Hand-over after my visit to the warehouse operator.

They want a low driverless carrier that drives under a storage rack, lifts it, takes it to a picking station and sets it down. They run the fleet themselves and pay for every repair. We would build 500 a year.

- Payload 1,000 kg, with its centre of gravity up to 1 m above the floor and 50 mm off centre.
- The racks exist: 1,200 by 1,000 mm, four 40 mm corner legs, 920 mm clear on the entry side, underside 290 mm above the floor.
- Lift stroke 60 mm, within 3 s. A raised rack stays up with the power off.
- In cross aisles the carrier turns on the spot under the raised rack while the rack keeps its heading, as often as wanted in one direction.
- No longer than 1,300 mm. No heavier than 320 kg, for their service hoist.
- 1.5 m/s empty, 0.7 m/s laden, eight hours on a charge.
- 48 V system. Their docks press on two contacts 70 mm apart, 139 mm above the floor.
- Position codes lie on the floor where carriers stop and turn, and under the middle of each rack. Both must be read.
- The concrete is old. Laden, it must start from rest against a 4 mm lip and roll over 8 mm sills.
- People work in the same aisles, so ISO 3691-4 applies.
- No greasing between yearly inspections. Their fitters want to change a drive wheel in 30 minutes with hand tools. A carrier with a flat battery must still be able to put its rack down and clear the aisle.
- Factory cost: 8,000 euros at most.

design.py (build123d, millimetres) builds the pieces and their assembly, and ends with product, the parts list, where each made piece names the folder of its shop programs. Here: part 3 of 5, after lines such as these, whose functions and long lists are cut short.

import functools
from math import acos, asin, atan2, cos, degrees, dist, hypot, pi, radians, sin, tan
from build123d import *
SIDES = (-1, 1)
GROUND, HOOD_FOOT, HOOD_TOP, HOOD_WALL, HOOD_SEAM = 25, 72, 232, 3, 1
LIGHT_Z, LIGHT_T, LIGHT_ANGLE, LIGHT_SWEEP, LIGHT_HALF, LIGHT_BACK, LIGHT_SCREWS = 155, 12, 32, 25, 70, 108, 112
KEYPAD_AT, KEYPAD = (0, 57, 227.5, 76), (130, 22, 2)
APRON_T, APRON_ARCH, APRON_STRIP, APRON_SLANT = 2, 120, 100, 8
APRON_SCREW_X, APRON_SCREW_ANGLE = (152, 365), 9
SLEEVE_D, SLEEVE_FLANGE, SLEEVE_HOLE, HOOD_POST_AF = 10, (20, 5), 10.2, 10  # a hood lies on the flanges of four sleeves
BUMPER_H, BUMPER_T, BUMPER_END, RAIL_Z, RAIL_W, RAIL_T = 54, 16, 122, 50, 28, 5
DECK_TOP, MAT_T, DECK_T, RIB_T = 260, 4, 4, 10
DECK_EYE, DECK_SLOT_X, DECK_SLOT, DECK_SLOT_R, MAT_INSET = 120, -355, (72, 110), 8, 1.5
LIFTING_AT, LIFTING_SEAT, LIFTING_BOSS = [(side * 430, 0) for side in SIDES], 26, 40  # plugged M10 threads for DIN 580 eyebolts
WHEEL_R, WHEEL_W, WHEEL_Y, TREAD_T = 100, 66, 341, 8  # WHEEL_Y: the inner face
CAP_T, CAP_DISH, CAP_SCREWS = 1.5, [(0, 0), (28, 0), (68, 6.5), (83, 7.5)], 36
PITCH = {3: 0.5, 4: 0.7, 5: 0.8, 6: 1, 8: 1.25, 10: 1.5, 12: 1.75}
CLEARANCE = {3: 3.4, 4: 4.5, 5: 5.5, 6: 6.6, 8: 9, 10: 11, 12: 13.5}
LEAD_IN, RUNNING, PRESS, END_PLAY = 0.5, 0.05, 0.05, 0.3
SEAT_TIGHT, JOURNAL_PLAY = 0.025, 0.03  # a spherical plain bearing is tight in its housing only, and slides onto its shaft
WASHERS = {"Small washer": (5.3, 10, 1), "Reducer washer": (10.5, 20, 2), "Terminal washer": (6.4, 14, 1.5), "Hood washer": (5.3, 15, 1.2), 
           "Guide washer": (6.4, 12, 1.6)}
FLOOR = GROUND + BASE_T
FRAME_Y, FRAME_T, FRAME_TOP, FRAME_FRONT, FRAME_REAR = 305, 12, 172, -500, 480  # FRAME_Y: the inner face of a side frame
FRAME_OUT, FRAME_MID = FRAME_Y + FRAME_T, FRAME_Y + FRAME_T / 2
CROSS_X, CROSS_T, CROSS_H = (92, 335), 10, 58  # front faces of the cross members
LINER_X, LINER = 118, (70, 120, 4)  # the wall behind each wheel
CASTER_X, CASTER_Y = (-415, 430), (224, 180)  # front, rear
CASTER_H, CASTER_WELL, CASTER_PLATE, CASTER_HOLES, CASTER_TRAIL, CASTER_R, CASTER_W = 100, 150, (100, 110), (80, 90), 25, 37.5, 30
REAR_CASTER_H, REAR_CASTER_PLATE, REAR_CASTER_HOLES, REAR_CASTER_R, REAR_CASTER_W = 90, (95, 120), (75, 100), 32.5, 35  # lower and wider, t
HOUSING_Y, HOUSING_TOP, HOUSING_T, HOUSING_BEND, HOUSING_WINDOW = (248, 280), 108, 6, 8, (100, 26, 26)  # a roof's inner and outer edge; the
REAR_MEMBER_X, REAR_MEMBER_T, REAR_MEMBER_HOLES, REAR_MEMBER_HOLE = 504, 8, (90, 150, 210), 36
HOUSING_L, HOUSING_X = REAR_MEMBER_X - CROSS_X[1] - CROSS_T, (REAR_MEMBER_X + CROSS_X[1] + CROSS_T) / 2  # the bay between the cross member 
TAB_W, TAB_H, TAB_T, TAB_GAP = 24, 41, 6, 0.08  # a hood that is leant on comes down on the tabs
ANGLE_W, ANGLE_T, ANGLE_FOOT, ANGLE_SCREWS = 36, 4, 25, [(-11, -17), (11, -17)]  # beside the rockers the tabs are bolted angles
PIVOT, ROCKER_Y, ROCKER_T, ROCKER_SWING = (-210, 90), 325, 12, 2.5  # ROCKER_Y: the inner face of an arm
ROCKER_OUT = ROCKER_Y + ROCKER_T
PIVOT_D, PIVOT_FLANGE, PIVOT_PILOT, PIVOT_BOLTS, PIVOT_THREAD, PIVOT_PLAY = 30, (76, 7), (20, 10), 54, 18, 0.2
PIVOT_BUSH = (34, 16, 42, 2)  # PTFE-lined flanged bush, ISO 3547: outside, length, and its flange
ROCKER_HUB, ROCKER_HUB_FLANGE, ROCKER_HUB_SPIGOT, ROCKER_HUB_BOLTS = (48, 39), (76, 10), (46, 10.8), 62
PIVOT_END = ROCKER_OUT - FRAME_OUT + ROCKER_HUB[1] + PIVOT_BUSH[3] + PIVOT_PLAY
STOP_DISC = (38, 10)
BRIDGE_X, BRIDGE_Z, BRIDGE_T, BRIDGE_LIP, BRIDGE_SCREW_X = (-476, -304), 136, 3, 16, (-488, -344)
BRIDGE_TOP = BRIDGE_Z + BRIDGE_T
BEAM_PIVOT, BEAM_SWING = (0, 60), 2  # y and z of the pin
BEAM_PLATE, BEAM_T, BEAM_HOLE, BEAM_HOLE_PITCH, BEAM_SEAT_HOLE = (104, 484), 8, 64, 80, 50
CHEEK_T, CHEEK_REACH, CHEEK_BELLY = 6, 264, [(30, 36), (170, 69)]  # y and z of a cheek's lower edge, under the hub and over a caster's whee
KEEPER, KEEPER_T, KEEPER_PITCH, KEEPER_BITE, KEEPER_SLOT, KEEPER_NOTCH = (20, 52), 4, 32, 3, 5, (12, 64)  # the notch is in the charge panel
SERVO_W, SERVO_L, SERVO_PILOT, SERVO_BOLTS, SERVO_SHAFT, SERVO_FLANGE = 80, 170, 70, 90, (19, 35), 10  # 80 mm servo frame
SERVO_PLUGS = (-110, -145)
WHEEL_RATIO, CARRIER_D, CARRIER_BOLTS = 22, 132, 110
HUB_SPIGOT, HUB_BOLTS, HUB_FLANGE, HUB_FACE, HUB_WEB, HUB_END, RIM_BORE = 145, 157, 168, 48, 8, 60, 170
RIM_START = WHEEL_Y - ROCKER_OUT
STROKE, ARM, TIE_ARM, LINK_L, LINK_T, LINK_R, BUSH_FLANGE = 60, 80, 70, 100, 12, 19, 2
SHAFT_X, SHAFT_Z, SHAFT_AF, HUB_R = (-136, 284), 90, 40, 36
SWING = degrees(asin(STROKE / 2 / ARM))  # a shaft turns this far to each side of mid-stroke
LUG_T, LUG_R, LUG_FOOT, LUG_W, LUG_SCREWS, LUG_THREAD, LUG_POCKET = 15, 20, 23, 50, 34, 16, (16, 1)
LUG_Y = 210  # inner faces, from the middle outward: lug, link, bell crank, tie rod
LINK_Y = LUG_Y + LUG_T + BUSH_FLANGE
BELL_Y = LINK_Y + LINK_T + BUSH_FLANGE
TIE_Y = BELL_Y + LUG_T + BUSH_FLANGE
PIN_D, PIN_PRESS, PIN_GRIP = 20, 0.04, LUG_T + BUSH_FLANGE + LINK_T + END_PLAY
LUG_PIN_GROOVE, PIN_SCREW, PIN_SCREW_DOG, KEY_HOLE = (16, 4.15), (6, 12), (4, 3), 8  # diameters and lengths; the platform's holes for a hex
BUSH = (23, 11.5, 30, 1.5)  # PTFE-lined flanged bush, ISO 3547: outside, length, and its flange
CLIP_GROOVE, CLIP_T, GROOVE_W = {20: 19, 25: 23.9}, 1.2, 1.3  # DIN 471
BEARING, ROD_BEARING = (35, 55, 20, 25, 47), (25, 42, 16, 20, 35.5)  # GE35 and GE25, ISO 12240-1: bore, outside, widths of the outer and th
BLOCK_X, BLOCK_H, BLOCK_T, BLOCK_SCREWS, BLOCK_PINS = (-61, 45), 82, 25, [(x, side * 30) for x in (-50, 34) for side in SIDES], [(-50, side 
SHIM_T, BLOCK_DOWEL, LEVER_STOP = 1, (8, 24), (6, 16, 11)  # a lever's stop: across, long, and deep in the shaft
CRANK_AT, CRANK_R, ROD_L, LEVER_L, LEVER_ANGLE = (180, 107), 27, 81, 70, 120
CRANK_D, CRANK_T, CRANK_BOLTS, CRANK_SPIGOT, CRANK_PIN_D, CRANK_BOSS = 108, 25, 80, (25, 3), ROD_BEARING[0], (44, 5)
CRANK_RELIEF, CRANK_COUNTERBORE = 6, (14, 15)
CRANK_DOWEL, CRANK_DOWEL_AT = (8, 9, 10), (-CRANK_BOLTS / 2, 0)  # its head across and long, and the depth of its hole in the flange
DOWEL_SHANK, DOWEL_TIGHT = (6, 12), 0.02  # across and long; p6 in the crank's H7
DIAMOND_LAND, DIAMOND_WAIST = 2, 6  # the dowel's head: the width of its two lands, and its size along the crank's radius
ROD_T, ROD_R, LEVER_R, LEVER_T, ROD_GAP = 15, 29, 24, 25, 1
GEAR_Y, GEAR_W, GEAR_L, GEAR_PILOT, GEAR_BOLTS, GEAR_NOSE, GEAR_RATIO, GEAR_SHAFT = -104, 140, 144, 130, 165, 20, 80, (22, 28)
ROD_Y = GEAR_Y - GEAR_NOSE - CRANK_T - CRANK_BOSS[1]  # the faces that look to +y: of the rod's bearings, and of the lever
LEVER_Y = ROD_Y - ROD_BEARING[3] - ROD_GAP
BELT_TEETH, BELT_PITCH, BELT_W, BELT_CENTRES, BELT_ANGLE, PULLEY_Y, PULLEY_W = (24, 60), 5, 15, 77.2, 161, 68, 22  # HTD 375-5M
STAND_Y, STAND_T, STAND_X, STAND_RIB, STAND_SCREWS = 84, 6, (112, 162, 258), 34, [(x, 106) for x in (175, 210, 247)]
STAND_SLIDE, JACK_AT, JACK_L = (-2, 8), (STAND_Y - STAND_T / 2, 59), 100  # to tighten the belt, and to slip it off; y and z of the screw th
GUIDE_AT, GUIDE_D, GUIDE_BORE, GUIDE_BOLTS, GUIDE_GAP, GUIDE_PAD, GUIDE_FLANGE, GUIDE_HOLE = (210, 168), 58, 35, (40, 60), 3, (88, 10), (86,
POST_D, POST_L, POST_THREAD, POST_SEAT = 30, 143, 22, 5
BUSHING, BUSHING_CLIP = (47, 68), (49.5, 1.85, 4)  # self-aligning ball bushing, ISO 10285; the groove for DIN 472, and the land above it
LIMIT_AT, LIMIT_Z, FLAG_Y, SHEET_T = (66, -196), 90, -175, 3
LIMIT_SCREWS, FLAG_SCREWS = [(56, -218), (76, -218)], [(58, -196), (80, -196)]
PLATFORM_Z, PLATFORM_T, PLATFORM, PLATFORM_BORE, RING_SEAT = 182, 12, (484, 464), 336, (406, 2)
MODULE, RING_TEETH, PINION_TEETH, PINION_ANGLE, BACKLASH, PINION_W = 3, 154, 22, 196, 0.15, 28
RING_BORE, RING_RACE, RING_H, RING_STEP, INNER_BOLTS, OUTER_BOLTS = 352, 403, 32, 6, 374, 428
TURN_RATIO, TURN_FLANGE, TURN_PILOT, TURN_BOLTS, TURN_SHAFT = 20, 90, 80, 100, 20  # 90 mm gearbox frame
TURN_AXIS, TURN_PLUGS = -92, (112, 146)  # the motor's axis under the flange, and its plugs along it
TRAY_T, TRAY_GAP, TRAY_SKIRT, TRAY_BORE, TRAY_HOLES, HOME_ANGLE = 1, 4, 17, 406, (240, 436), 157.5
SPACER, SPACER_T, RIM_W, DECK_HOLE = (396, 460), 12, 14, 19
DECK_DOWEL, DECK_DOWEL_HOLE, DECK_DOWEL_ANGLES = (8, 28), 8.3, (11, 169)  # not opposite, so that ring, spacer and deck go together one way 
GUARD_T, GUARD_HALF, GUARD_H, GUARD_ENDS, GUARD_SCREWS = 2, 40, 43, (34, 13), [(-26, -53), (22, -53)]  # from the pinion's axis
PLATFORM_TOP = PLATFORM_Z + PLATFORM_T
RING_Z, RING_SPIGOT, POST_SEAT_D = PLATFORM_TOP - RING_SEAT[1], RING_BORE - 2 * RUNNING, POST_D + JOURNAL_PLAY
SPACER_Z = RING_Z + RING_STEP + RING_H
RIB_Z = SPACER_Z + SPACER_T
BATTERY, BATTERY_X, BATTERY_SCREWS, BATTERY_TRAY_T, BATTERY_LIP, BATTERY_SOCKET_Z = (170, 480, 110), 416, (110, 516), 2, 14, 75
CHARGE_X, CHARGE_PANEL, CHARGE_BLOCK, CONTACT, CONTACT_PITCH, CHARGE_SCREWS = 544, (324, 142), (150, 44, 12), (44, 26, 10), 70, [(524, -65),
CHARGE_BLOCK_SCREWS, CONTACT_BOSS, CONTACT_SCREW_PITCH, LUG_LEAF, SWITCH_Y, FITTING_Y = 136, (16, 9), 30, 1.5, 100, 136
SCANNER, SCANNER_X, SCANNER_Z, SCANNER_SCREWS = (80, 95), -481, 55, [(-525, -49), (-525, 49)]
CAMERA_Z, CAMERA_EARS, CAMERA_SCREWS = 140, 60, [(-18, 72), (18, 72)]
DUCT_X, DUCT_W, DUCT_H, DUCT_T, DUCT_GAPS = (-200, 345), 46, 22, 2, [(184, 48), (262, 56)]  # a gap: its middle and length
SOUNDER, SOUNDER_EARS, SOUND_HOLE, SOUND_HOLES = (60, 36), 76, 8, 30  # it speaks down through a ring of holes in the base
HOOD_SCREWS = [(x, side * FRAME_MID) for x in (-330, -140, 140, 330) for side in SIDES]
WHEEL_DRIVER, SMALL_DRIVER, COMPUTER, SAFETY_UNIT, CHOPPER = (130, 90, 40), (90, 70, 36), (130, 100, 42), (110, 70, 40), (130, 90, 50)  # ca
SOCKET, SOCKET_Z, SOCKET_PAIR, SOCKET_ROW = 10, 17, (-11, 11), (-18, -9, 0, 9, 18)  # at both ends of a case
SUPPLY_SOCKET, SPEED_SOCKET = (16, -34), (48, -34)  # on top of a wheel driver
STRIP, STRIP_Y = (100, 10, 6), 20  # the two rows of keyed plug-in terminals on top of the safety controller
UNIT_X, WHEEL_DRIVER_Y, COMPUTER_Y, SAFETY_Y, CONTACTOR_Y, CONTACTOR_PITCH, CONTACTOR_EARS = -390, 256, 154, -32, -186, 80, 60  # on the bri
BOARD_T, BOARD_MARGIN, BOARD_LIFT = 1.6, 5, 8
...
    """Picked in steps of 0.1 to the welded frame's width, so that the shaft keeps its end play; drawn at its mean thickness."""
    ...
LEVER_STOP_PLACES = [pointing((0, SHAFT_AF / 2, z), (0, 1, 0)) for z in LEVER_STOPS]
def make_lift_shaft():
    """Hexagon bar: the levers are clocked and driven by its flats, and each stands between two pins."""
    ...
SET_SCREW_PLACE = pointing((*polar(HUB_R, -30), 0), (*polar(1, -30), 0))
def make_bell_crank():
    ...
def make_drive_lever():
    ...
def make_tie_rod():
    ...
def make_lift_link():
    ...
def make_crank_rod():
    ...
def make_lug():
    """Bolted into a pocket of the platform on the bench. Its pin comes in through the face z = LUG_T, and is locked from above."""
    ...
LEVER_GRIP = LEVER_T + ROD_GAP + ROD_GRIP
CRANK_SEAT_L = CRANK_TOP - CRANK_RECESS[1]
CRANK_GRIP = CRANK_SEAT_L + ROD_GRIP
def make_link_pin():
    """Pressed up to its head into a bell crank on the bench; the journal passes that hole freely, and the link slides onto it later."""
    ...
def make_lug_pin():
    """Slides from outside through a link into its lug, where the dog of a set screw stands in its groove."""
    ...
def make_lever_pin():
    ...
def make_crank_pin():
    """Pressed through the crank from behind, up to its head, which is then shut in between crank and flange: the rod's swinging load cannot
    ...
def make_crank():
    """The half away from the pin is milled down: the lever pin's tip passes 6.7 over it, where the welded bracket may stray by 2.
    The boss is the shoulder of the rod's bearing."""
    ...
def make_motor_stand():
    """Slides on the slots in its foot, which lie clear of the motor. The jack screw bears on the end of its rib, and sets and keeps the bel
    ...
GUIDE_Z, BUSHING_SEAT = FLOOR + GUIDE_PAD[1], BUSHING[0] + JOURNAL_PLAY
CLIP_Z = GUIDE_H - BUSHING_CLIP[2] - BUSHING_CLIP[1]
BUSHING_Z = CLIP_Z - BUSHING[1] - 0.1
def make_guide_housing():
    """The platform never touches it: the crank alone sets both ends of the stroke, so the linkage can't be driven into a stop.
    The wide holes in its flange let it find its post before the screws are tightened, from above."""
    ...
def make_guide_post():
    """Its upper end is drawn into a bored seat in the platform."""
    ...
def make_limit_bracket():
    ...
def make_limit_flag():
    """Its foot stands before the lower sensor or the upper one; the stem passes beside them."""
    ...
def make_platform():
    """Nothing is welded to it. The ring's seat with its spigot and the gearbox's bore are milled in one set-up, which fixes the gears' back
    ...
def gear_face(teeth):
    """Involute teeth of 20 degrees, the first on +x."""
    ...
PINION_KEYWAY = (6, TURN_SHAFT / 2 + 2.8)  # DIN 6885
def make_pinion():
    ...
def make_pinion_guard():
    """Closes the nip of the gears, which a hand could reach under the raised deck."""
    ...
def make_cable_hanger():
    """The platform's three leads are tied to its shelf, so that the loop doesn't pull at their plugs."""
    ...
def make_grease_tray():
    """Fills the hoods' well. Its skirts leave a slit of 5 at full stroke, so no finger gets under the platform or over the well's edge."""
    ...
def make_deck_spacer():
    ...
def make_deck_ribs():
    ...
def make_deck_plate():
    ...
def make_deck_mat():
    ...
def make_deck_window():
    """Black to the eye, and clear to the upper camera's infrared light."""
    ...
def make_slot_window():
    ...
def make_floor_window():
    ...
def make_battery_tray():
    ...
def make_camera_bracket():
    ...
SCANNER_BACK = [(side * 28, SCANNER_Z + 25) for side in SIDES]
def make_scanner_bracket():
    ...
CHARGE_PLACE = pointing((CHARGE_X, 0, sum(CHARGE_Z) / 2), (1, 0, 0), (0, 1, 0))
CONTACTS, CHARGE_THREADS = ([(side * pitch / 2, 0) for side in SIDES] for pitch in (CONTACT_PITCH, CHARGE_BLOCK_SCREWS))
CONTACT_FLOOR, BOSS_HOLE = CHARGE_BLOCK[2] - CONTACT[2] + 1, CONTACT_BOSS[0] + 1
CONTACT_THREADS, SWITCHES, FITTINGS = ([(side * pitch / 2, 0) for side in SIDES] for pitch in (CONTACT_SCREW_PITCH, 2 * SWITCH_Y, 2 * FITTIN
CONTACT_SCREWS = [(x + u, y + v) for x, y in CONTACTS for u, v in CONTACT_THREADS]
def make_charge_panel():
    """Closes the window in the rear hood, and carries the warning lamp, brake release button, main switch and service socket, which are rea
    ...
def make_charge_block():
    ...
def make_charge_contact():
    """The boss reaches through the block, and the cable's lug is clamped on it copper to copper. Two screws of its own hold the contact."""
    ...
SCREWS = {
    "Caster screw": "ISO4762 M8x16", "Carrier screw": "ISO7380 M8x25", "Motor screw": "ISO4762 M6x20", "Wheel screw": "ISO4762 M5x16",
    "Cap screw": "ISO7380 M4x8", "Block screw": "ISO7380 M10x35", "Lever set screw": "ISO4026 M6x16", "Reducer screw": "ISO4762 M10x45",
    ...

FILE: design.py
NUTS = {"Reducer nut": (10, 16, 8.4), "Jack nut": (6, 10, 5.2), "Lock nut": (12, 18, 6), "Panel nut": (22, 27, 5)}  # thread, across the flats, height
CAP_HEAD, HEX_KEY = {3: 5.5, 4: 7, 5: 8.5, 6: 10, 8: 13, 10: 16, 12: 18}, {2: 1.5, 3: 2.5, 4: 3, 5: 4, 6: 5, 8: 6, 10: 8, 12: 10}


@functools.cache
def make_screw(name):
    standard, size = name.split()
    d, length = map(int, size[1:].split("x"))
    head, key = {"ISO4762": ([(d / 2, 0), (CAP_HEAD[d] / 2, 0), (CAP_HEAD[d] / 2, 0.9 * d), (CAP_HEAD[d] / 2 - 0.1 * d, d)], HEX_KEY[d]),
                 "ISO7380": ([(d / 2, 0), (0.875 * d, 0), (0.8 * d, 0.22 * d), (0.36 * d, 0.55 * d)], 0.6 * d),
                 "ISO10642": ([(d / 2, -0.62 * d), (1.12 * d, 0)], 0.6 * d), "ISO4026": ([(d / 2, 0)], d / 2)}[standard]
    with BuildPart() as screw:
        with BuildSketch(Plane.XZ):
            Polygon((0, -length), (d / 2 - 0.4, -length), (d / 2, 0.4 - length), *head, (0, head[-1][1]), align=None)
        revolve()
        with BuildSketch(Plane.XY.offset(head[-1][1])):
            RegularPolygon(key / 2, 6, major_radius=False)
        extrude(amount=-0.45 * d, mode=Mode.SUBTRACT)
    return screw.part


@functools.cache
def make_ring(bore, outside, height):
    """A washer, a bearing's ring or a bushing, standing on z = 0."""
    with BuildPart() as ring:
        Cylinder(outside / 2, height, align=UP)
        Hole(bore / 2)
    return ring.part


@functools.cache
def make_stack(*steps):
    """A round part from its steps, each (diameter, from z, to z)."""
    with BuildPart() as part:
        for d, low, high in steps:
            with Locations((0, 0, low)):
                Cylinder(d / 2, high - low, align=UP)
    return part.part


@functools.cache
def make_circlip(d):
    r = CLIP_GROOVE[d] / 2
    with BuildPart() as clip:
        with BuildSketch():
            with Locations((0, -0.6)):
                Circle(r + 2.2)
            with Locations((0, r + 1.8)):
                RectangleRounded(11, 5, 2)
                Rectangle(2, 8, mode=Mode.SUBTRACT)
            Circle(r, mode=Mode.SUBTRACT)
        extrude(amount=-CLIP_T)
    return clip.part


@functools.cache
def make_hex_spacer(d, across, length, stud):
    with BuildPart() as spacer:
        with BuildSketch():
            RegularPolygon(across / 2, 6, major_radius=False)
        extrude(amount=length)
        Cylinder(d / 2, stud, align=DOWN)
        with Locations((0, 0, length)):
            Hole(d / 2, min(length - 2, 12))
    return spacer.part


@functools.cache
def make_nut(d, across, height):
    with BuildPart() as nut:
        with BuildSketch():
            RegularPolygon(across / 2, 6, major_radius=False)
        extrude(amount=height)
        Hole(d / 2)
    return nut.part


def make_jack_screw():
    """A hexagon bolt, threaded up to its head."""
    d, across, _ = NUTS["Jack nut"]
    with BuildPart() as bolt:
        with BuildSketch():
            RegularPolygon(across / 2, 6, major_radius=False)
        extrude(amount=4)
        Cylinder(d / 2, JACK_L, align=DOWN)
    return bolt.part


def make_pin_screw():
    """A set screw with a dog point, which stands on z = 0."""
    (d, length), (dog, reach) = PIN_SCREW, PIN_SCREW_DOG
    with BuildPart() as screw:
        add(make_stack((dog, 0, reach), (d, reach, length)))
        with BuildSketch(Plane.XY.offset(length)):
            RegularPolygon(d / 4, 6, major_radius=False)
        extrude(amount=-d / 2, mode=Mode.SUBTRACT)
    return screw.part


@functools.cache
def make_bush(bore, outside, length, flange, t):
    """The flange lies above z = 0, and is the thrust washer of its joint."""
    with BuildPart() as bush:
        add(make_stack((flange, 0, t), (outside, t - length, 0)))
        Hole(bore / 2)
    return bush.part


@functools.cache
def make_ball(bore, outside, outer_w, inner_w, sphere):
    """The inner ring of a spherical plain bearing, about its centre."""
    with BuildPart() as ball:
        Sphere(sphere / 2)
        Box(outside, outside, inner_w, mode=Mode.INTERSECT)
        Hole(bore / 2)
    return ball.part


@functools.cache
def make_race(bore, outside, outer_w, inner_w, sphere):
    """Its outer ring, with the liner and the seals."""
    with BuildPart() as race:
        Cylinder(outside / 2, outer_w)
        Sphere((sphere + RUNNING) / 2, mode=Mode.SUBTRACT)
    return race.part


def make_bore_circlip():
    with BuildPart() as clip:
        with BuildSketch():
            Circle(BUSHING_CLIP[0] / 2)
            with Locations((0, 1)):
                Circle(BUSHING_CLIP[0] / 2 - 3.4, mode=Mode.SUBTRACT)
            Rectangle(8, BUSHING_CLIP[0], align=(Align.CENTER, Align.MIN), mode=Mode.SUBTRACT)
        extrude(amount=BUSHING_CLIP[1] - 0.1)
    return clip.part


def make_terminal_lug():
    """Its leaf lies on z = 0, and its barrel points along -y."""
    with BuildPart() as lug:
        with BuildSketch():
            with Locations((0, -3)):
                SlotOverall(20, 14, rotation=90)
        extrude(amount=LUG_LEAF)
        with Locations(pointing((0, -10, 3.5), (0, -1, 0))):
            Cylinder(3.5, 12, align=UP)
        Hole(6.4 / 2)
    return lug.part


def make_o_ring():
    with BuildPart() as ring:
        Torus((139.4 + 3.1) / 2, 3.1 / 2)
    return ring.part


# ---- Bought motors, reducers and casters
def keyway(shaft, width, low, high, play=0.0):
    """A DIN 6885 key on +x, or with play its slot."""
    with BuildPart(mode=Mode.PRIVATE) as key:
        with Locations((0, 0, low)):
            Box(shaft / 2 + 0.4 * width + 4 * play, width + play, high - low, align=(Align.MIN, Align.CENTER, Align.MIN))
    return key.part


@functools.cache
def make_servo():
    """Case of an 80 mm servo with brake and encoder; the flange is at z = 0, the two plugs on +y."""
    bolts = circle_of(SERVO_BOLTS, 4, 45)
    with BuildPart() as case:
        with BuildSketch():
            RectangleRounded(SERVO_W, SERVO_W, 5)
        extrude(amount=25 - SERVO_L)
        with BuildSketch(Plane.XY.offset(-SERVO_FLANGE)):
            with GridLocations(SERVO_W, SERVO_W, 2, 2):
                RectangleRounded(30, 30, 6)
        extrude(amount=-SERVO_L, mode=Mode.SUBTRACT)
        add(make_stack((SERVO_PILOT - RUNNING, 0, 3), (SERVO_W - 6, -SERVO_L, 0)))
        for z in SERVO_PLUGS:
            with Locations((0, SERVO_W / 2, z)):
                Box(24, 36, 22)
        with Locations(*bolts):
            Hole(CLEARANCE[6] / 2, SERVO_FLANGE)
        add(make_stack((SERVO_SHAFT[0] + 0.1, -SERVO_L + 15, 3), (43, -96, -20)), mode=Mode.SUBTRACT)
    return case.part


@functools.cache
def make_servo_rotor():
    with BuildPart() as rotor:
        add(make_stack((SERVO_SHAFT[0], -SERVO_L + 16, SERVO_SHAFT[1]), (42, -95.9, -20.1)))
        add(keyway(SERVO_SHAFT[0], 6, 15, SERVO_SHAFT[1] - 1))
    return rotor.part


def make_reducer_carrier():
    with BuildPart() as carrier:
        add(make_stack((SERVO_PILOT - RUNNING, -5, 0), (CARRIER_D, 0, HUB_FACE + 2)))
        Hole(17)
        add(make_stack((44.1, 29.9, HUB_FACE + 2)), mode=Mode.SUBTRACT)
        with Locations(*circle_of(CARRIER_BOLTS, 8, 22.5)):
            Cylinder(4, 18, align=UP, mode=Mode.SUBTRACT)
    return carrier.part


def make_reducer_input():
    with BuildPart() as hub:
        add(make_stack((33.9, 0, 30), (44, 30, HUB_FACE + 2)))
        Cylinder(SERVO_SHAFT[0] / 2, 26, align=UP, mode=Mode.SUBTRACT)
        add(keyway(SERVO_SHAFT[0], 6, 0, 26, 0.05), mode=Mode.SUBTRACT)
    return hub.part


def make_reducer_hub():
    """The turning housing of a wheel reducer, with the spigot and its O-ring groove."""
    spigot = HUB_SPIGOT - RUNNING
    with BuildPart() as hub:
        add(make_stack((HUB_FLANGE, RIM_START - 2, HUB_FACE), (spigot, HUB_FACE, HUB_FACE + 2.3),
                       (140, HUB_FACE, HUB_END), (spigot, HUB_FACE + 6.5, HUB_FACE + HUB_WEB)))
        Cylinder((CARRIER_D + 0.1) / 2, HUB_FACE + 2.2, align=UP, mode=Mode.SUBTRACT)
        with Locations(*at_height(HUB_FACE, circle_of(HUB_BOLTS, 12))):
            Hole(5 / 2, 10)
        with Locations(*at_height(HUB_END, circle_of(CAP_SCREWS, 3, 90))):
            Hole(4 / 2, 8.5)
    return hub.part


def make_lift_reducer():
    """Its mounting face is z = 0, and the output looks to +z."""
    with BuildPart() as case:
        with BuildSketch():
            RectangleRounded(GEAR_W, GEAR_W, 10)
        extrude(amount=-16)
        add(make_stack((GEAR_PILOT - RUNNING, 0, GEAR_NOSE - 5), (GEAR_PILOT, -GEAR_L + 24, 0), (96, -GEAR_L, 0)))
        add(make_stack((100.1, -60, GEAR_NOSE), (40.1, -GEAR_L + 10, 0), (GEAR_SHAFT[0] + 0.1, -GEAR_L, 0)), mode=Mode.SUBTRACT)
        with Locations(*circle_of(GEAR_BOLTS, 4, 45)):
            Hole(CLEARANCE[10] / 2, 16)
    return case.part


def make_lift_flange():
    with BuildPart() as flange:
        add(make_stack((100, -59.9, GEAR_NOSE)))
        with Locations((0, 0, GEAR_NOSE)):
            Hole(CRANK_SPIGOT[0] / 2, 5)
            with Locations(*circle_of(CRANK_BOLTS, 8, 22.5)):
                Hole(8 / 2, 18)
            with Locations(CRANK_DOWEL_AT):
                Hole(CRANK_DOWEL[0] / 2, CRANK_DOWEL[2])
    return flange.part


def make_crank_dowel():
    """A stepped diamond pin, whose head is shut in between crank and flange. The spigot centres the crank; the head only clocks it, and gives 0.05 each way along x, the radius."""
    d, head = CRANK_DOWEL[:2]
    with BuildPart() as dowel:
        Cylinder((d - JOURNAL_PLAY) / 2, head, align=DOWN)
        chamfer(dowel.edges().sort_by(Axis.Z)[0], LEAD_IN)
        with BuildSketch():
            Polygon(*[(side * x, side * y) for side in SIDES for x, y in ((DIAMOND_LAND / 2, -d / 2), (DIAMOND_WAIST / 2, 0), (DIAMOND_LAND / 2, d / 2))], align=None)
        extrude(amount=-head, mode=Mode.INTERSECT)
        Cylinder((DOWEL_SHANK[0] + DOWEL_TIGHT) / 2, DOWEL_SHANK[1], align=UP)
    return dowel.part


def make_lift_input():
    with BuildPart() as shaft:
        add(make_stack((40, -GEAR_L + 10.1, -60.1), (GEAR_SHAFT[0], -GEAR_L - GEAR_SHAFT[1], -70)))
        add(keyway(GEAR_SHAFT[0], 6, -GEAR_L - GEAR_SHAFT[1] + 1, -GEAR_L - 7))
    return shaft.part


def pulley_r(teeth):
    return teeth * BELT_PITCH / (2 * pi) - 0.57


def pulley_screw(bore):
    """The set screw of a pulley, from its place: it bears on the shaft, on +y."""
    return pointing((0, bore / 2 + 6, PULLEY_W / 2), (0, 1, 0))


def make_pulley(teeth, bore, flanged):
    """Only the small one has flanges, so that the belt slides onto the large one."""
    r = pulley_r(teeth)
    with BuildPart() as pulley:
        with BuildSketch():
            Circle(r)
            with PolarLocations(r - 0.5, teeth):
                Circle(1.55, mode=Mode.SUBTRACT)
        extrude(amount=PULLEY_W)
        if flanged:
            with Locations((0, 0, 0), (0, 0, PULLEY_W - 2)):
                Cylinder(r + 3, 2, align=UP)
        Hole(bore / 2)
        add(keyway(bore, 6, 0, PULLEY_W, 0.05), mode=Mode.SUBTRACT)
        with Locations(pointing((0, r, PULLEY_W / 2), (0, 1, 0))):
            Hole(5 / 2, r)
    return pulley.part


def make_belt():
    with BuildPart() as belt:  # teeth left off
        for more, mode in ((1.8, Mode.ADD), (0, Mode.SUBTRACT)):
            with BuildSketch():
                tapered(CRANK_AT, pulley_r(BELT_TEETH[1]) + more, LIFT_MOTOR_AT, pulley_r(BELT_TEETH[0]) + more)
            extrude(amount=BELT_W, mode=mode)
    return belt.part


def make_turn_gearmotor():
    """A right-angle planetary gearbox under z = 0, with its 60 mm servo along +y."""
    with BuildPart() as case:
        with BuildSketch():
            RectangleRounded(TURN_FLANGE, TURN_FLANGE, 8)
        extrude(amount=-12)
        add(make_stack((TURN_PILOT - RUNNING, 0, 4), (TURN_PILOT - 2, TURN_AXIS, 0)))
        with Locations((0, 0, TURN_AXIS)):
            Box(TURN_PILOT, TURN_PILOT, TURN_PILOT)
        with BuildSketch(Plane.XZ):
            with Locations((0, TURN_AXIS)):
                RectangleRounded(60, 60, 8)
        extrude(amount=-180)
        with Locations(facing(1, 0, 180, TURN_AXIS)):
            Cylinder(27, 22, align=UP)
        with Locations(*[(0, y, TURN_AXIS + 40) for y in TURN_PLUGS]):
            Box(22, 20, 32)
        add(make_stack((25.1, -48, 4), (50.1, -48, -6)), mode=Mode.SUBTRACT)
        with Locations(*circle_of(TURN_BOLTS, 4, 45)):
            Hole(6 / 2, 12)
    return case.part


PINION_Z = RING_Z + RING_STEP - PLATFORM_Z  # above the gearbox's face
TURN_SHAFT_END = PINION_Z + PINION_W - 0.5


def make_turn_shaft():
    with BuildPart() as shaft:
        add(make_stack((50, -47.9, -6.1), (25, -10, PINION_Z), (TURN_SHAFT - 0.02, 0, TURN_SHAFT_END)))
        add(keyway(TURN_SHAFT, PINION_KEYWAY[0] - 0.02, PINION_Z + 2, TURN_SHAFT_END - 2))
        with Locations((0, 0, TURN_SHAFT_END)):
            Hole(6 / 2, 16)
    return shaft.part


BALL_Z = (RING_H + RING_STEP) / 2


def make_inner_ring():
    with BuildPart() as ring:
        add(make_ring(RING_BORE, RING_RACE - 1, RING_H))
        with Locations((0, 0, BALL_Z)):
            Torus(RING_RACE / 2, 6)  # the row of balls
        with Locations(*at_height(RING_H, circle_of(INNER_BOLTS, 8))):
            CounterBoreHole(CLEARANCE[8] / 2, 7, 9)
    return ring.part


def make_gear_ring():
    with BuildPart() as ring:
        extrude(Pos(0, 0, RING_STEP) * Rot(0, 0, PINION_ANGLE + 180 / RING_TEETH) * gear_face(RING_TEETH), RING_H, dir=(0, 0, 1))
        Hole(RING_RACE / 2 + 0.5)
        with Locations((0, 0, BALL_Z)):
            Torus(RING_RACE / 2, 6.05, mode=Mode.SUBTRACT)
        with Locations(*at_height(RING_H + RING_STEP, circle_of(OUTER_BOLTS, 8))):
            Hole(8 / 2, 16)
        with Locations(*at_height(RING_H + RING_STEP, DECK_DOWELS)):
            Hole((DECK_DOWEL[0] + JOURNAL_PLAY) / 2, 10)
        with Locations((*HOME_AT, RING_STEP)):
            Hole(7, 4)  # the mark that the homing sensor reads
    return ring.part


def make_caster_plate(height, size, holes):
    with BuildPart() as plate:
        with BuildSketch(Plane.XY.offset(height)):
            RectangleRounded(*size, 10)
            with Locations(*corners_of(*holes)):
                Circle(CLEARANCE[8] / 2, mode=Mode.SUBTRACT)
        extrude(amount=-8)
        add(make_stack((76, height - 14, height), (20, height - 19, height)))
    return plate.part


def make_caster_fork(height, r):
    with BuildPart() as fork:
        add(make_stack((76, height - 22, height - 14.05)))
        with BuildSketch(Plane.XZ):
            Polygon((-26, height - 21), (CASTER_TRAIL - 12, r - 8), (CASTER_TRAIL + 14, r), (34, height - 21), align=None)
            with Locations((CASTER_TRAIL, r)):
                Circle(15)
                Circle(7.55, mode=Mode.SUBTRACT)
        extrude(amount=7, both=True)
        add(make_stack((20.1, height - 19.1, height)), mode=Mode.SUBTRACT)
    return fork.part


def make_caster_wheels(r, width):
    with BuildPart() as wheels:
        with Locations(*[(0, 0, side * (7.1 + width / 2)) for side in SIDES]):
            Cylinder(r, width)
        fillet(wheels.edges().filter_by(GeomType.CIRCLE), 3)
        Cylinder(7.5, 2 * width + 17)
    return wheels.part


@functools.cache
def make_unit(case, fins=0, sockets=SOCKET_PAIR, ends=SIDES):
    """An electronic unit on a plate with four ears, with keyed sockets at its ends."""
    length, width, height = case
    with BuildPart() as unit:
        with BuildSketch():
            RectangleRounded(length + 26, width, 4)
            with Locations(*ears(case)):
                Circle(CLEARANCE[4] / 2, mode=Mode.SUBTRACT)
        extrude(amount=SHEET_T)
        Box(length, width, height, align=UP)
        with Locations(*[(end * length / 2, y, SOCKET_Z) for end in ends for y in sockets]):
            Box(2 * SOCKET, min(16, 0.7 * (sockets[1] - sockets[0])), 13)
        if fins:
            with Locations((0, 0, height)):
                with GridLocations((length - 20) / fins, 0, fins, 1):
                    Box(5, width, 8, align=DOWN, mode=Mode.SUBTRACT)
    return unit.part


def make_wheel_driver():
    with BuildPart() as driver:
        add(make_unit(WHEEL_DRIVER, 10))
        with Locations(SUPPLY_SOCKET, SPEED_SOCKET):
            Box(24, 14, WHEEL_DRIVER[2], align=UP)
    return driver.part


def make_safety_controller():
    with BuildPart() as controller:
        add(make_unit(SAFETY_UNIT, sockets=SOCKET_ROW, ends=(-1,)))
        with Locations(*[(0, side * STRIP_Y, SAFETY_UNIT[2]) for side in SIDES]):
            Box(*STRIP, align=UP)
    return controller.part


def make_sounder():
    """Its mouth looks down."""
    with BuildPart() as sounder:
        with BuildSketch():
            SlotOverall(SOUNDER_EARS + 14, 18)
            with GridLocations(SOUNDER_EARS, 0, 2, 1):
                Circle(CLEARANCE[4] / 2, mode=Mode.SUBTRACT)
        extrude(amount=SHEET_T)
        Cylinder(SOUNDER[0] / 2, SOUNDER[1], align=UP)
        Cone(SOUNDER[0] / 2 - 6, 8, 10, align=UP, mode=Mode.SUBTRACT)
    return sounder.part


ANTENNAS = [(6 - COMPUTER[0] / 2, side * 25) for side in SIDES]


def make_computer():
    with BuildPart() as computer:
        add(make_unit(COMPUTER, 11))
        with Locations(*at_height(COMPUTER[2], ANTENNAS)):
            Hole(6 / 2, 7)
    return computer.part


def make_contactor():
    with BuildPart() as contactor:
        with BuildSketch():
            SlotOverall(CONTACTOR_EARS + 14, 18)
            with GridLocations(CONTACTOR_EARS, 0, 2, 1):
                Circle(CLEARANCE[4] / 2, mode=Mode.SUBTRACT)
        extrude(amount=SHEET_T)
        Cylinder(21, 48, align=UP)
        with GridLocations(22, 0, 2, 1):
            Cylinder(5, 60, align=UP)  # the two main terminals
    return contactor.part


def make_battery():
    length, width, height = BATTERY
    with BuildPart() as battery:
        with BuildSketch():
            RectangleRounded(length, BATTERY_SCREWS[1] + 24, 10)
            with Locations(*corners_of(*BATTERY_SCREWS)):
                Circle(CLEARANCE[6] / 2, mode=Mode.SUBTRACT)
        extrude(amount=6)
        with BuildSketch():
            RectangleRounded(length, width, 12)
        extrude(amount=height)
        chamfer(battery.edges().group_by(Axis.Z)[-1], 10)
        with Locations((0, 0, BATTERY_SOCKET_Z)):
            Box(64, width + 24, 28)  # keyed sockets: load at -y, charge and service at +y
    return battery.part


def make_scanner():
    """Its back is x = 0; the beam sweeps from the round head."""
    width, height = SCANNER
    with BuildPart() as scanner:
        with BuildSketch():
            with Locations((-width / 2, 0)):
                RectangleRounded(width, width, 6)
        extrude(amount=50)
        with Locations((-width / 2, 0, 50)):
            Cone(30, 37, height - 60, align=UP)
        with Locations((-width / 2, 0, height)):
            Cylinder(37, 10, align=DOWN)
        with Locations(*[pointing((0, y, z - SCANNER_Z), (1, 0, 0)) for y, z in SCANNER_BACK]):
            Hole(5 / 2, 11)
    return scanner.part


def make_camera():
    with BuildPart() as camera:
        with BuildSketch():
            SlotOverall(CAMERA_EARS + 12, 14)
            with GridLocations(CAMERA_EARS, 0, 2, 1):
                Circle(CLEARANCE[3] / 2, mode=Mode.SUBTRACT)
        extrude(amount=SHEET_T)
        with BuildSketch():
            RectangleRounded(44, 44, 5)
        extrude(amount=30)
        add(make_stack((40, 30, 36), (22, 30, 48)))  # ring light and lens
    return camera.part


def make_stop_button():
    with BuildPart() as button:
        add(make_stack((22, -12, 0), (29, 0, 3), (18, 3, 7), (30, 7, 15)))
        fillet(button.edges().group_by(Axis.Z)[-1], 6)
    return button.part


def make_main_switch():
    with BuildPart() as switch:
        add(make_stack((22, -12, 0), (28, 0, 3), (20, 0, 6)))
        with BuildSketch():
            SlotOverall(22, 6, rotation=90)
        extrude(amount=11)
    return switch.part


def make_contact_block():
    """The ring nut and the contacts behind a 22 mm button."""
    with BuildPart() as block:
        add(make_stack((29, -11, 0)))
        with Locations((0, 0, -11)):
            Box(30, 28, 26, align=DOWN)
        Hole(11, 11)
    return block.part


def make_keypad():
    with BuildPart() as keypad:
        with BuildSketch():
            RectangleRounded(*KEYPAD[:2], 6)
        extrude(amount=KEYPAD[2])
        with Locations((0, 0, KEYPAD[2])):
            Box(60, 14, 0.6, align=DOWN, mode=Mode.SUBTRACT)  # display
            with Locations((-54, 0), (-40, 0), (40, 0), (54, 0)):
                Cylinder(5, 0.8, align=UP)
        Cylinder(4, 8, align=DOWN)
    return keypad.part


# ---- Helpers for the assembly and the product
def placed(piece, places):
    return [(place if isinstance(place, Location) else Pos(place)) * piece for place in places]


def screws(name, places):
    return placed(make_screw(SCREWS[name]), places)


def washers(name, places):
    return placed(make_ring(*WASHERS[name]), places)


def on_washers(name, places):
    return [place * Pos(0, 0, WASHERS[name][2]) for place in places]


def nuts(name, places):
    return placed(make_nut(*NUTS[name]), places)


def around(places, points, z=0, flip=False):
    """Points of a pattern, laid on each of the places at height z."""
    return [place * Pos(x, y, z) * Rot(180 * flip, 0, 0) for place in places for x, y in points]


def lane(side, y, t):
    """The y for upright() of a plate whose inner face lies y from the middle."""
    return y + t if side > 0 else -y


def between(a, b, y, side):
    """The place of a rod from pin a to pin b, with its underside at y."""
    return facing(side, a[0], y, a[1], degrees(atan2(b[1] - a[1], -side * (b[0] - a[0]))))


def copies(name, first=1, last=None):
    """copies("Pin", 4) are Pin-1 to Pin-4; copies("Pin", 3, 4) are the last two."""
    first, last = (1, first) if last is None else (first, last)
    return [f"{name}-{k}" for k in range(first, last + 1)]


def put(names, way=None, travel=30, **more):
    step = {"put": [names] if isinstance(names, str) else names, **more}
    return {**step, "from": list(way), "travel": travel} if way else step


def built(name, steps, way, travel):
    """A group that is built aside and then put in."""
    return [{"group": name, "steps": steps}, put("@" + name, way, travel)]


def thread(d, start, end, male=False, pitch=None):
    return {"male": male, "d": d, "pitch": pitch or PITCH[d], "from": list(start), "to": list(end)}


def tapped(d, points, z0, z1):
    return [thread(d, (x, y, z0), (x, y, z1)) for x, y in points]


def made(name, material, finish, **more):
    return {name: {"folder": name.lower().replace(" ", "_"), "material": material, "finish": finish, **more}}


def bought(name, what, grams, finish, material="steel", **more):
    return {name: {"bought": what, "grams": grams, "finish": finish, "material": material, **more}}


def hinge(name, on, at, axis=(0, 1, 0), **more):
    return {"name": name, "type": "hinge", "on": on, "moves": name, "at": list(at), "axis": list(axis), **more}


def xz(point, y=0):
    return [point[0], y, point[1]]


def cable(d, colour, *corners, rides=("frame", 0)):
    """A lead along straight runs, bent at each corner to a little over three diameters; rides names the body that carries its first corners, and their number."""
    points = [Vector(p) for p in corners]
    ways = [(b - a).normalized() for a, b in zip(points, points[1:])]
    through = [(0, points[0], ways[0])]
    for k, (corner, before, after) in enumerate(zip(points[1:], ways, ways[1:]), 1):
        half = radians(before.get_angle(after)) / 2
        r = d * max(3.2, 1 / tan(half))
        crown = corner + (after - before).normalized() * r * (1 / cos(half) - 1)
        through += [(k, corner - before * r * tan(half), before), (k, crown, (before + after).normalized()), (k, corner + after * r * tan(half), after)]
    through.append((len(ways), points[-1], ways[-1]))
    through = [through[0], *[a for a, b in zip(through[1:], through[2:]) if min((a[1] - p).length for p in (b[1], points[0])) > d / 3], through[-1]]
    return {"d": d, "finish": f"{colour} plastic",
            "through": [[rides[0] if k < rides[1] else "frame", [round(v, 2) for v in p], [round(v, 3) for v in way]] for k, p, way in through]}


def out(place):
    return tuple(round(v, 4) for v in Plane(place).z_dir)


def into(place):
    return tuple(-v for v in out(place))


if __name__ == "__main__":
    ENDS = HANDED = [Rot(0, 0, 180), Rot(0, 0, 0)]  # front and rear, or left and right
    FLIP = Rot(180, 0, 0)
    pivots, rocker_hubs = ([facing(side, *xz(PIVOT, side * y)) for side in SIDES] for y in (FRAME_OUT, ROCKER_OUT))
    pivot_bushes = [place for hub in rocker_hubs for place in (hub * Pos(0, 0, -ROCKER_HUB_SPIGOT[1]) * FLIP, hub * Pos(0, 0, ROCKER_HUB[1]))]
    beam_hub, beam_pin = (Plane.YZ.offset(x).location * Pos(BEAM_PIVOT) for x in (HOUSING_X - BEAM_HUB_L / 2, CROSS_X[1]))
    keeper = Plane.YZ.offset(REAR_MEMBER_X + REAR_MEMBER_T).location
    axles = [facing(side, 0, side * ROCKER_OUT, WHEEL_R) for side in SIDES]
    wheel_motors = [axle * Pos(0, 0, -ROCKER_T) for axle in axles]
    lift_motor = facing(-1, LIFT_MOTOR_AT[0], STAND_Y, LIFT_MOTOR_AT[1], -90)
    lift_gear = facing(-1, CRANK_AT[0], GEAR_Y, CRANK_AT[1])

    crank = lift_gear * Pos(0, 0, GEAR_NOSE) * Rot(0, 0, CRANK_DOWN)
    pulleys = [facing(-1, x, PULLEY_Y, z) for x, z in (LIFT_MOTOR_AT, CRANK_AT)]
    shafts = [facing(-1, x, 0, SHAFT_Z, SWING) for x in SHAFT_X]
    blocks = [pointing((x, side * (FRAME_Y - SHIM_T), SHAFT_Z), (0, -side, 0), (end, 0, 0)) for end, x in zip(SIDES, SHAFT_X) for side in SIDES]
    bearings = around(blocks, [(0, 0)], BLOCK_T - BEARING[2] / 2)
    bell_cranks = [facing(-1, x, lane(side, BELL_Y, LUG_T), SHAFT_Z, SWING) for x in SHAFT_X for side in SIDES]
    drive_lever = facing(-1, SHAFT_X[1], LEVER_Y, SHAFT_Z, SWING)
    lever_stops = [shaft * place for shaft in shafts for place in LEVER_STOP_PLACES[:4]] + [shafts[1] * place for place in LEVER_STOP_PLACES[4:]]
    link_tops = [(x, z + LINK_L) for x, z in ARM_TIPS]
    lugs, lug_pins = ([facing(side, x, side * y, z) for x, z in link_tops for side in SIDES] for y in (LUG_Y, LUG_Y + PIN_GRIP))
    # the heads of the bell cranks' pins, for links and tie rods; the bushes' flanges in the links' lower and upper ends and in the tie rods
    pins, bushes = ([facing(way * side, x, side * y, z) for points, y, way in rows for x, z in points for side in SIDES]
                    for rows in ([(ARM_TIPS, BELL_Y + LUG_T, 1), (TIE_TIPS, BELL_Y, -1)], [(ARM_TIPS, LINK_Y + LINK_T, 1), (link_tops, LINK_Y, -1), (TIE_TIPS, TIE_Y, -1)]))
    rod_middle = ROD_Y - ROD_BEARING[3] / 2
    rod_bearings = [facing(-1, *xz(p, rod_middle)) for p in (CRANK_PIN_AT, LEVER_TIP)]
    crank_pin, lever_pin = facing(1, *xz(CRANK_PIN_AT, ROD_Y + CRANK_SEAT_L)), facing(-1, *xz(LEVER_TIP, LEVER_Y - LEVER_T))
    gearmotor = Pos(*PINION_AT, PLATFORM_Z)
    pinion = gearmotor * Rot(0, 0, PINION_ANGLE - 180)
    pinion_seat = [pinion * Pos(0, 0, PINION_Z + PINION_W)]
    rear_units, guide_seats = around([Location()], REAR_UNITS, FLOOR), around([Location()], GUIDE_HOLES, GUIDE_Z + GUIDE_FLANGE[1])
    battery_z = HOUSING_TOP + BATTERY_TRAY_T
    cameras = [Pos(0, 0, CAMERA_Z) * FLIP, Pos(0, 0, CAMERA_Z + SHEET_T) * Rot(0, 0, 90)]
    light_boards = [place * pointing((LIGHT_BACK - BOARD_T, 0, LIGHT_T / 2), (1, 0, 0), (0, 1, 0)) for place in LIGHT_PLACES]
    apron_seats = [end * place for end in ENDS for place in apron_screws(-RAIL_T, RAIL_Z)]
    board_z, post_top, tray_top = BRIDGE_TOP + BOARD_LIFT, HOOD_TOP - HOOD_WALL - SLEEVE_FLANGE[1], PLATFORM_TOP + TRAY_T
    long_post, short_post = post_top - BRIDGE_TOP, post_top - FRAME_TOP - DUCT_T
    proximity_switch, push_button = make_stack((12, -45, 0)), make_stack((22, -12, 0), (28, 0, 3), (19, 0, 4))
    reducer_seats = around([lift_gear], circle_of(GEAR_BOLTS, 4, 45), -16, True)
    stand_seats, limit_seats = around([Location()], STAND_SCREWS, FLOOR + STAND_T), around([Location()], LIMIT_SCREWS, FLOOR + ANGLE_T)
    terminal_lugs, hood_seats = around([CHARGE_PLACE], CONTACTS, CONTACT_FLOOR - CONTACT_BOSS[1], True), around([Location()], HOOD_SCREWS, HOOD_TOP) + SKIRT_SEATS
    terminal_seats, switch_seats = around(terminal_lugs, [(0, 0)], LUG_LEAF), around([CHARGE_PLACE], SWITCHES)
    button_seats, fitting_seats = BUTTON_SEATS + switch_seats, around([CHARGE_PLACE], FITTINGS)

    assembly = Compound(children=[
        Pos(0, 0, GROUND) * make_base_plate(),  # Base plate-1
        Pos(0, 0, FLOOR) * make_floor_window(),  # Floor window-1
        *placed(make_side_frame(), [upright(lane(side, FRAME_Y, FRAME_T)) for side in SIDES]),  # Side frame
        Plane.YZ.offset(CROSS_X[0]).location * make_front_member(),  # Front member-1
        Plane.YZ.offset(CROSS_X[1]).location * make_cross_member(),  # Cross member-1
        Plane.YZ.offset(REAR_MEMBER_X).location * make_rear_member(),  # Rear member-1
        *placed(make_wheel_liner(), [pointing((LINER_X, side * (FRAME_OUT + LINER[0] / 2), FLOOR), (1, 0, 0), (0, 1, 0)) for side in SIDES]),  # Wheel liner
        upright(GEAR_Y) * make_reducer_bracket(),  # Reducer bracket-1
        upright(ROD_Y - (ROD_BEARING[3] - FRAME_T) / 2) * make_crank_stop(),  # Crank stop-1
        *placed(make_caster_housing(), [Pos(HOUSING_X, 0, FLOOR) * turn for turn in HANDED]),  # Caster housing
        *placed(make_guide_pad(), at_height(FLOOR, GUIDES)),  # Guide pad
        *placed(make_apron_tab(), [seat * Pos(0, 0, -RAIL_T - APRON_T - TAB_T - TAB_GAP) for seat in apron_seats[4:]]),  # Apron tab
        *placed(make_apron_angle(), [Pos(-x, side * ANGLE_Y, FLOOR) * turn for side, turn in zip(SIDES, HANDED) for x in APRON_SCREW_X]),  # Apron angle
        *screws("Angle screw", around([Location()], ANGLE_HOLES, GROUND, True)),  # Angle screw

        *placed(make_pivot_pin(), pivots),  # Pivot pin
        *screws("Pivot screw", around(pivots, PIVOT_SCREWS, PIVOT_FLANGE[1])),  # Pivot screw
        *placed(make_rocker_arm(), [upright(lane(side, ROCKER_Y, ROCKER_T)) for side in SIDES]),  # Rocker arm
        *placed(make_rocker_plate(), [Pos(*CASTERS[0], CASTER_H + ROCKER_T) * Rot(180, 0, 0), Pos(*CASTERS[1], CASTER_H)]),  # Rocker plate
        *placed(make_rocker_hub(), rocker_hubs),  # Rocker hub
        *placed(make_bush(PIVOT_D, *PIVOT_BUSH), pivot_bushes),  # Pivot bush
        *screws("Hub screw", around(rocker_hubs, ROCKER_HUB_SCREWS, ROCKER_HUB_FLANGE[1])),  # Hub screw
        *placed(make_stop_disc(), around(pivots, [(0, 0)], PIVOT_END)),  # Stop disc
        *screws("Stop screw", around(pivots, [(0, 0)], PIVOT_END + STOP_DISC[1])),  # Stop screw
        Pos(0, 0, BRIDGE_Z) * make_bridge(),  # Bridge-1
        *screws("Bridge screw", at_height(BRIDGE_TOP, BRIDGE_HOLES[CLEARANCE[6]])),  # Bridge screw
        *placed(make_caster_plate(CASTER_H, CASTER_PLATE, CASTER_HOLES), CASTERS[:2]),  # Caster plate
        *placed(make_caster_fork(CASTER_H, CASTER_R), CASTERS[:2]),  # Caster fork
        *placed(make_caster_wheels(CASTER_R, CASTER_W), [facing(1, x + CASTER_TRAIL, y, CASTER_R) for x, y in CASTERS[:2]]),  # Caster wheels
        *screws("Caster screw", around([Pos(p) for p in CASTERS[:2]], corners_of(*CASTER_HOLES), CASTER_H - 8, True)),  # Caster screw

        Pos(CASTER_X[1], 0, REAR_CASTER_H) * make_beam_plate(),  # Beam plate-1
        *placed(make_beam_cheek(), [Plane.YZ.offset(CASTER_X[1] + end * (BEAM_PLATE[0] + CHEEK_T) / 2 - CHEEK_T / 2).location for end in SIDES]),  # Beam cheek
        beam_hub * make_beam_hub(),  # Beam hub-1
        *placed(make_bush(PIN_D, *BUSH), [beam_hub * FLIP, beam_hub * Pos(0, 0, BEAM_HUB_L)]),  # Beam bush
        beam_pin * make_beam_pin(),  # Beam pin-1
        keeper * make_keeper_plate(),  # Keeper plate-1
        *screws("Keeper screw", around([keeper], KEEPER_SCREWS, KEEPER_T)),  # Keeper screw
        *placed(make_caster_plate(REAR_CASTER_H, REAR_CASTER_PLATE, REAR_CASTER_HOLES), CASTERS[2:]),  # Rear caster plate
        *placed(make_caster_fork(REAR_CASTER_H, REAR_CASTER_R), CASTERS[2:]),  # Rear caster fork
        *placed(make_caster_wheels(REAR_CASTER_R, REAR_CASTER_W), [facing(1, x + CASTER_TRAIL, y, REAR_CASTER_R) for x, y in CASTERS[2:]]),  # Rear caster wheels
        *screws("Caster screw", around([Pos(p) for p in CASTERS[2:]], corners_of(*REAR_CASTER_HOLES), REAR_CASTER_H - 8, True)),  # Caster screw

        *placed(make_reducer_carrier(), axles),  # Reducer carrier
        *placed(make_reducer_input(), axles),  # Reducer input
        *placed(make_reducer_hub(), axles),  # Reducer hub
        *screws("Carrier screw", around(wheel_motors, circle_of(CARRIER_BOLTS, 8, 22.5), 0, True)),  # Carrier screw
        *placed(make_servo(), wheel_motors),  # Wheel motor
        *placed(make_servo_rotor(), wheel_motors),  # Wheel rotor
        *screws("Motor screw", around(wheel_motors, circle_of(SERVO_BOLTS, 4, 45), -SERVO_FLANGE, True)),  # Motor screw
        *placed(make_o_ring(), around(axles, [(0, 0)], HUB_FACE + 4.4)),  # Wheel seal
        *placed(make_wheel_rim(), around(axles, [(0, 0)], RIM_START)),  # Wheel rim
        *placed(make_tread(), around(axles, [(0, 0)], RIM_START)),  # Tread
        *screws("Wheel screw", around(axles, circle_of(HUB_BOLTS, 12), HUB_FACE + HUB_WEB)),  # Wheel screw
        *placed(make_hub_cap(), around(axles, [(0, 0)], HUB_END + CAP_T)),  # Hub cap
        *screws("Cap screw", around(axles, circle_of(CAP_SCREWS, 3, 90), HUB_END + CAP_T)),  # Cap screw

        lift_gear * make_lift_reducer(),  # Lift reducer-1
        lift_gear * make_lift_input(),  # Lift input-1
        lift_gear * Rot(0, 0, CRANK_DOWN) * make_lift_flange(),  # Lift flange-1
        *washers("Reducer washer", reducer_seats),  # Reducer washer
        *screws("Reducer screw", on_washers("Reducer washer", reducer_seats)),  # Reducer screw
        *nuts("Reducer nut", around([lift_gear], circle_of(GEAR_BOLTS, 4, 45), FRAME_T)),  # Reducer nut
        Location() * make_motor_stand(),  # Motor stand-1
        *washers("Small washer", stand_seats + limit_seats),  # Small washer
        *screws("Stand screw", on_washers("Small washer", stand_seats)),  # Stand screw
        pointing((STAND_X[2] + JACK_L, *JACK_AT), (1, 0, 0)) * make_jack_screw(),  # Jack screw-1
        *nuts("Jack nut", [pointing((CROSS_X[1] + CROSS_T, *JACK_AT), (1, 0, 0))]),  # Jack nut
        lift_motor * make_servo(),  # Lift motor-1
        lift_motor * Rot(0, 0, 90) * make_servo_rotor(),  # Lift rotor-1
        *screws("Lift motor screw", around([lift_motor], circle_of(SERVO_BOLTS, 4, 45), -SERVO_FLANGE, True)),  # Lift motor screw
        pulleys[0] * make_pulley(BELT_TEETH[0], SERVO_SHAFT[0], True),  # Motor pulley-1
        pulleys[1] * make_pulley(BELT_TEETH[1], GEAR_SHAFT[0], False),  # Reducer pulley-1
        *screws("Pulley set screw", [pulleys[0] * pulley_screw(SERVO_SHAFT[0]), pulleys[1] * pulley_screw(GEAR_SHAFT[0])]),  # Pulley set screw
        upright(PULLEY_Y - (PULLEY_W - BELT_W) / 2) * make_belt(),  # Belt-1
        crank * make_crank(),  # Crank-1
        *screws("Crank screw", around([crank], CRANK_SCREWS, CRANK_T - CRANK_COUNTERBORE[1])),  # Crank screw
        crank * Pos(*CRANK_DOWEL_AT) * make_crank_dowel(),  # Crank dowel-1
        crank_pin * make_crank_pin(),  # Crank pin-1
        between(CRANK_PIN_AT, LEVER_TIP, rod_middle + ROD_T / 2, -1) * make_crank_rod(),  # Crank rod-1
        *placed(make_ball(*ROD_BEARING), rod_bearings),  # Rod bearing inner
        *placed(make_race(*ROD_BEARING), rod_bearings),  # Rod bearing outer
        lever_pin * make_lever_pin(),  # Lever pin-1
        *placed(make_circlip(CRANK_PIN_D), [crank_pin * Pos(0, 0, -CRANK_GRIP), lever_pin * Pos(0, 0, -LEVER_GRIP)]),  # Rod circlip
        *placed(make_lift_shaft(), shafts),  # Lift shaft
        *placed(make_bell_crank(), bell_cranks),  # Bell crank
        drive_lever * make_drive_lever(),  # Drive lever-1
        *screws("Lever set screw", [p * Pos(0, 0, LUG_T / 2) * SET_SCREW_PLACE for p in bell_cranks] + [drive_lever * Pos(0, 0, LEVER_T / 2) * SET_SCREW_PLACE]),  # Lever set screw
        *placed(make_ring(LEVER_STOP[0] - 2.4, *LEVER_STOP[:2]), around(lever_stops, [(0, 0)], -LEVER_STOP[2])),  # Lever stop
        *placed(make_bearing_block(), blocks),  # Bearing block
        *placed(make_ball(*BEARING), bearings),  # Bearing inner
        *placed(make_race(*BEARING), bearings),  # Bearing outer
        *placed(make_block_shim(), around(blocks, [(0, 0)], -SHIM_T)),  # Block shim
        *screws("Block screw", around(blocks, BLOCK_SCREWS, -SHIM_T - FRAME_T, True)),  # Block screw
        *placed(make_stack((BLOCK_DOWEL[0], 0, BLOCK_DOWEL[1])), around(blocks, BLOCK_PINS, -SHIM_T - FRAME_T)),  # Block dowel
        *placed(make_lift_link(), [between(a, b, side * LINK_Y, side) for a, b in zip(ARM_TIPS, link_tops) for side in SIDES]),  # Lift link
        *placed(make_tie_rod(), [between(*TIE_TIPS, lane(side, TIE_Y, LINK_T), -1) for side in SIDES]),  # Tie rod
        *placed(make_lug(), lugs),  # Lug
        *placed(make_lug_pin(), lug_pins),  # Lug pin
        *placed(make_pin_screw(), at_height(link_tops[0][1] + LUG_PIN_GROOVE[0] / 2, LUGS)),  # Pin screw
        *screws("Lug screw", at_height(PLATFORM_TOP, LUG_HOLES)),  # Lug screw
        *placed(make_bush(PIN_D, *BUSH), bushes),  # Bush
        *placed(make_link_pin(), pins),  # Link pin
        *placed(make_circlip(PIN_D), around(pins, [(0, 0)], -PIN_GRIP)),  # Circlip
        *placed(make_guide_housing(), at_height(GUIDE_Z, GUIDES)),  # Guide housing
        *washers("Guide washer", guide_seats),  # Guide washer
        *screws("Guide screw", on_washers("Guide washer", guide_seats)),  # Guide screw
        *placed(make_ring(POST_D + JOURNAL_PLAY, *BUSHING), at_height(GUIDE_Z + BUSHING_Z, GUIDES)),  # Ball bushing
        *placed(make_bore_circlip(), at_height(GUIDE_Z + CLIP_Z, GUIDES)),  # Bushing circlip
        *placed(make_guide_post(), at_height(PLATFORM_Z + POST_SEAT - POST_L, GUIDES)),  # Guide post
        *screws("Post screw", at_height(PLATFORM_TOP, GUIDES)),  # Post screw
        Location() * make_limit_bracket(),  # Limit bracket-1
        *screws("Limit screw", on_washers("Small washer", limit_seats)),  # Limit screw
        *placed(proximity_switch, [facing(1, LIMIT_AT[0], FLAG_Y - SHEET_T - 2, LIMIT_Z + z) for z in (0, STROKE)] + [Pos(*HOME_AT, RING_Z + RING_STEP - 1.5)]),  # Proximity switch
        *nuts("Lock nut", [facing(-1, LIMIT_AT[0], LIMIT_AT[1] - ANGLE_T, LIMIT_Z + z) for z in (0, STROKE)] + [Pos(*HOME_AT, PLATFORM_Z) * FLIP]),  # Lock nut
        Location() * make_limit_flag(),  # Limit flag-1
        *screws("Flag screw", around([Location()], FLAG_SCREWS, PLATFORM_Z - SHEET_T, True)),  # Flag screw

        Pos(0, 0, PLATFORM_Z) * make_platform(),  # Platform-1
        gearmotor * make_turn_gearmotor(),  # Turn gearmotor-1
        *screws("Gearmotor screw", at_height(PLATFORM_TOP, TURN_HOLES)),  # Gearmotor screw
        pinion * make_turn_shaft(),  # Turn shaft-1
        pinion * Pos(0, 0, PINION_Z) * make_pinion(),  # Pinion-1
        *washers("Pinion washer", pinion_seat),  # Pinion washer
        *screws("Pinion screw", on_washers("Pinion washer", pinion_seat)),  # Pinion screw
        Pos(*PINION_AT, tray_top) * make_pinion_guard(),  # Pinion guard-1
        *screws("Guard screw", at_height(tray_top + GUARD_T, GUARD_THREADS)),  # Guard screw
        Location() * make_cable_hanger(),  # Cable hanger-1
        *screws("Hanger screw", around([Location()], HANGER_THREADS, PLATFORM_Z - GUARD_T, True)),  # Hanger screw
        Pos(0, 0, PLATFORM_TOP) * make_grease_tray(),  # Grease tray-1

        *screws("Tray screw", at_height(tray_top, TRAY_SCREWS)),  # Tray screw
        Pos(0, 0, RING_Z) * make_inner_ring(),  # Inner ring-1
        Pos(0, 0, RING_Z) * make_gear_ring(),  # Gear ring-1
        *screws("Ring screw", at_height(RING_Z + RING_H - 9, circle_of(INNER_BOLTS, 8))),  # Ring screw
        Pos(0, 0, SPACER_Z) * make_deck_spacer(),  # Deck spacer-1
        *screws("Spacer screw", at_height(RIB_Z, circle_of(OUTER_BOLTS, 8))),  # Spacer screw
        *placed(make_stack((DECK_DOWEL[0], 0, DECK_DOWEL[1])), at_height(SPACER_Z + (SPACER_T - DECK_DOWEL[1]) / 2, DECK_DOWELS)),  # Deck dowel
        Pos(0, 0, RIB_Z) * make_deck_ribs(),  # Deck ribs-1
        Pos(0, 0, RIB_Z + RIB_T) * make_deck_plate(),  # Deck plate-1
        Pos(0, 0, DECK_TOP - MAT_T) * make_deck_mat(),  # Deck mat-1
        Pos(0, 0, RIB_Z + RIB_T - SHEET_T) * make_deck_window(),  # Deck window-1
        Pos(DECK_SLOT_X, 0, RIB_Z + RIB_T - SHEET_T) * make_slot_window(),  # Slot window-1
        *screws("Deck screw", at_height(RIB_Z + RIB_T, DECK_SCREWS)),  # Deck screw
        *screws("Plug screw", at_height(RIB_Z + RIB_T, LIFTING_AT)),  # Plug screw

        Pos(BATTERY_X, 0, battery_z - BATTERY_TRAY_T) * make_battery_tray(),  # Battery tray-1
        Pos(BATTERY_X, 0, battery_z) * make_battery(),  # Battery-1
        *screws("Battery screw", at_height(battery_z + 6, corners_of(*BATTERY_SCREWS, (BATTERY_X, 0)))),  # Battery screw
        Location() * make_charge_panel(),  # Charge panel-1
        CHARGE_PLACE * make_charge_block(),  # Charge block-1
        *placed(make_charge_contact(), around([CHARGE_PLACE], CONTACTS, CONTACT_FLOOR)),  # Charge contact
        *screws("Contact screw", around([CHARGE_PLACE], CONTACT_SCREWS, 0, True)),  # Contact screw
        *placed(make_terminal_lug(), terminal_lugs),  # Terminal lug
        *washers("Terminal washer", terminal_seats),  # Terminal washer
        *screws("Terminal screw", on_washers("Terminal washer", terminal_seats)),  # Terminal screw
        *screws("Charge block screw", around([CHARGE_PLACE], CHARGE_THREADS, -SHEET_T, True)),  # Charge block screw
        Location() * make_scanner_bracket(),  # Scanner bracket-1
        Pos(SCANNER_X, 0, SCANNER_Z) * make_scanner(),  # Scanner-1
        *screws("Scanner screw", [pointing((SCANNER_X + SHEET_T, y, z), (1, 0, 0)) for y, z in SCANNER_BACK]),  # Scanner screw
        *screws("Bracket screw", at_height(FLOOR + SHEET_T, SCANNER_SCREWS + CHARGE_SCREWS)),  # Bracket screw
        Location() * make_camera_bracket(),  # Camera bracket-1
        *screws("Camera bracket screw", [pointing((CROSS_X[0] - SHEET_T, y, z), (-1, 0, 0)) for y, z in CAMERA_SCREWS]),  # Camera bracket screw
        *placed(make_camera(), cameras),  # Camera
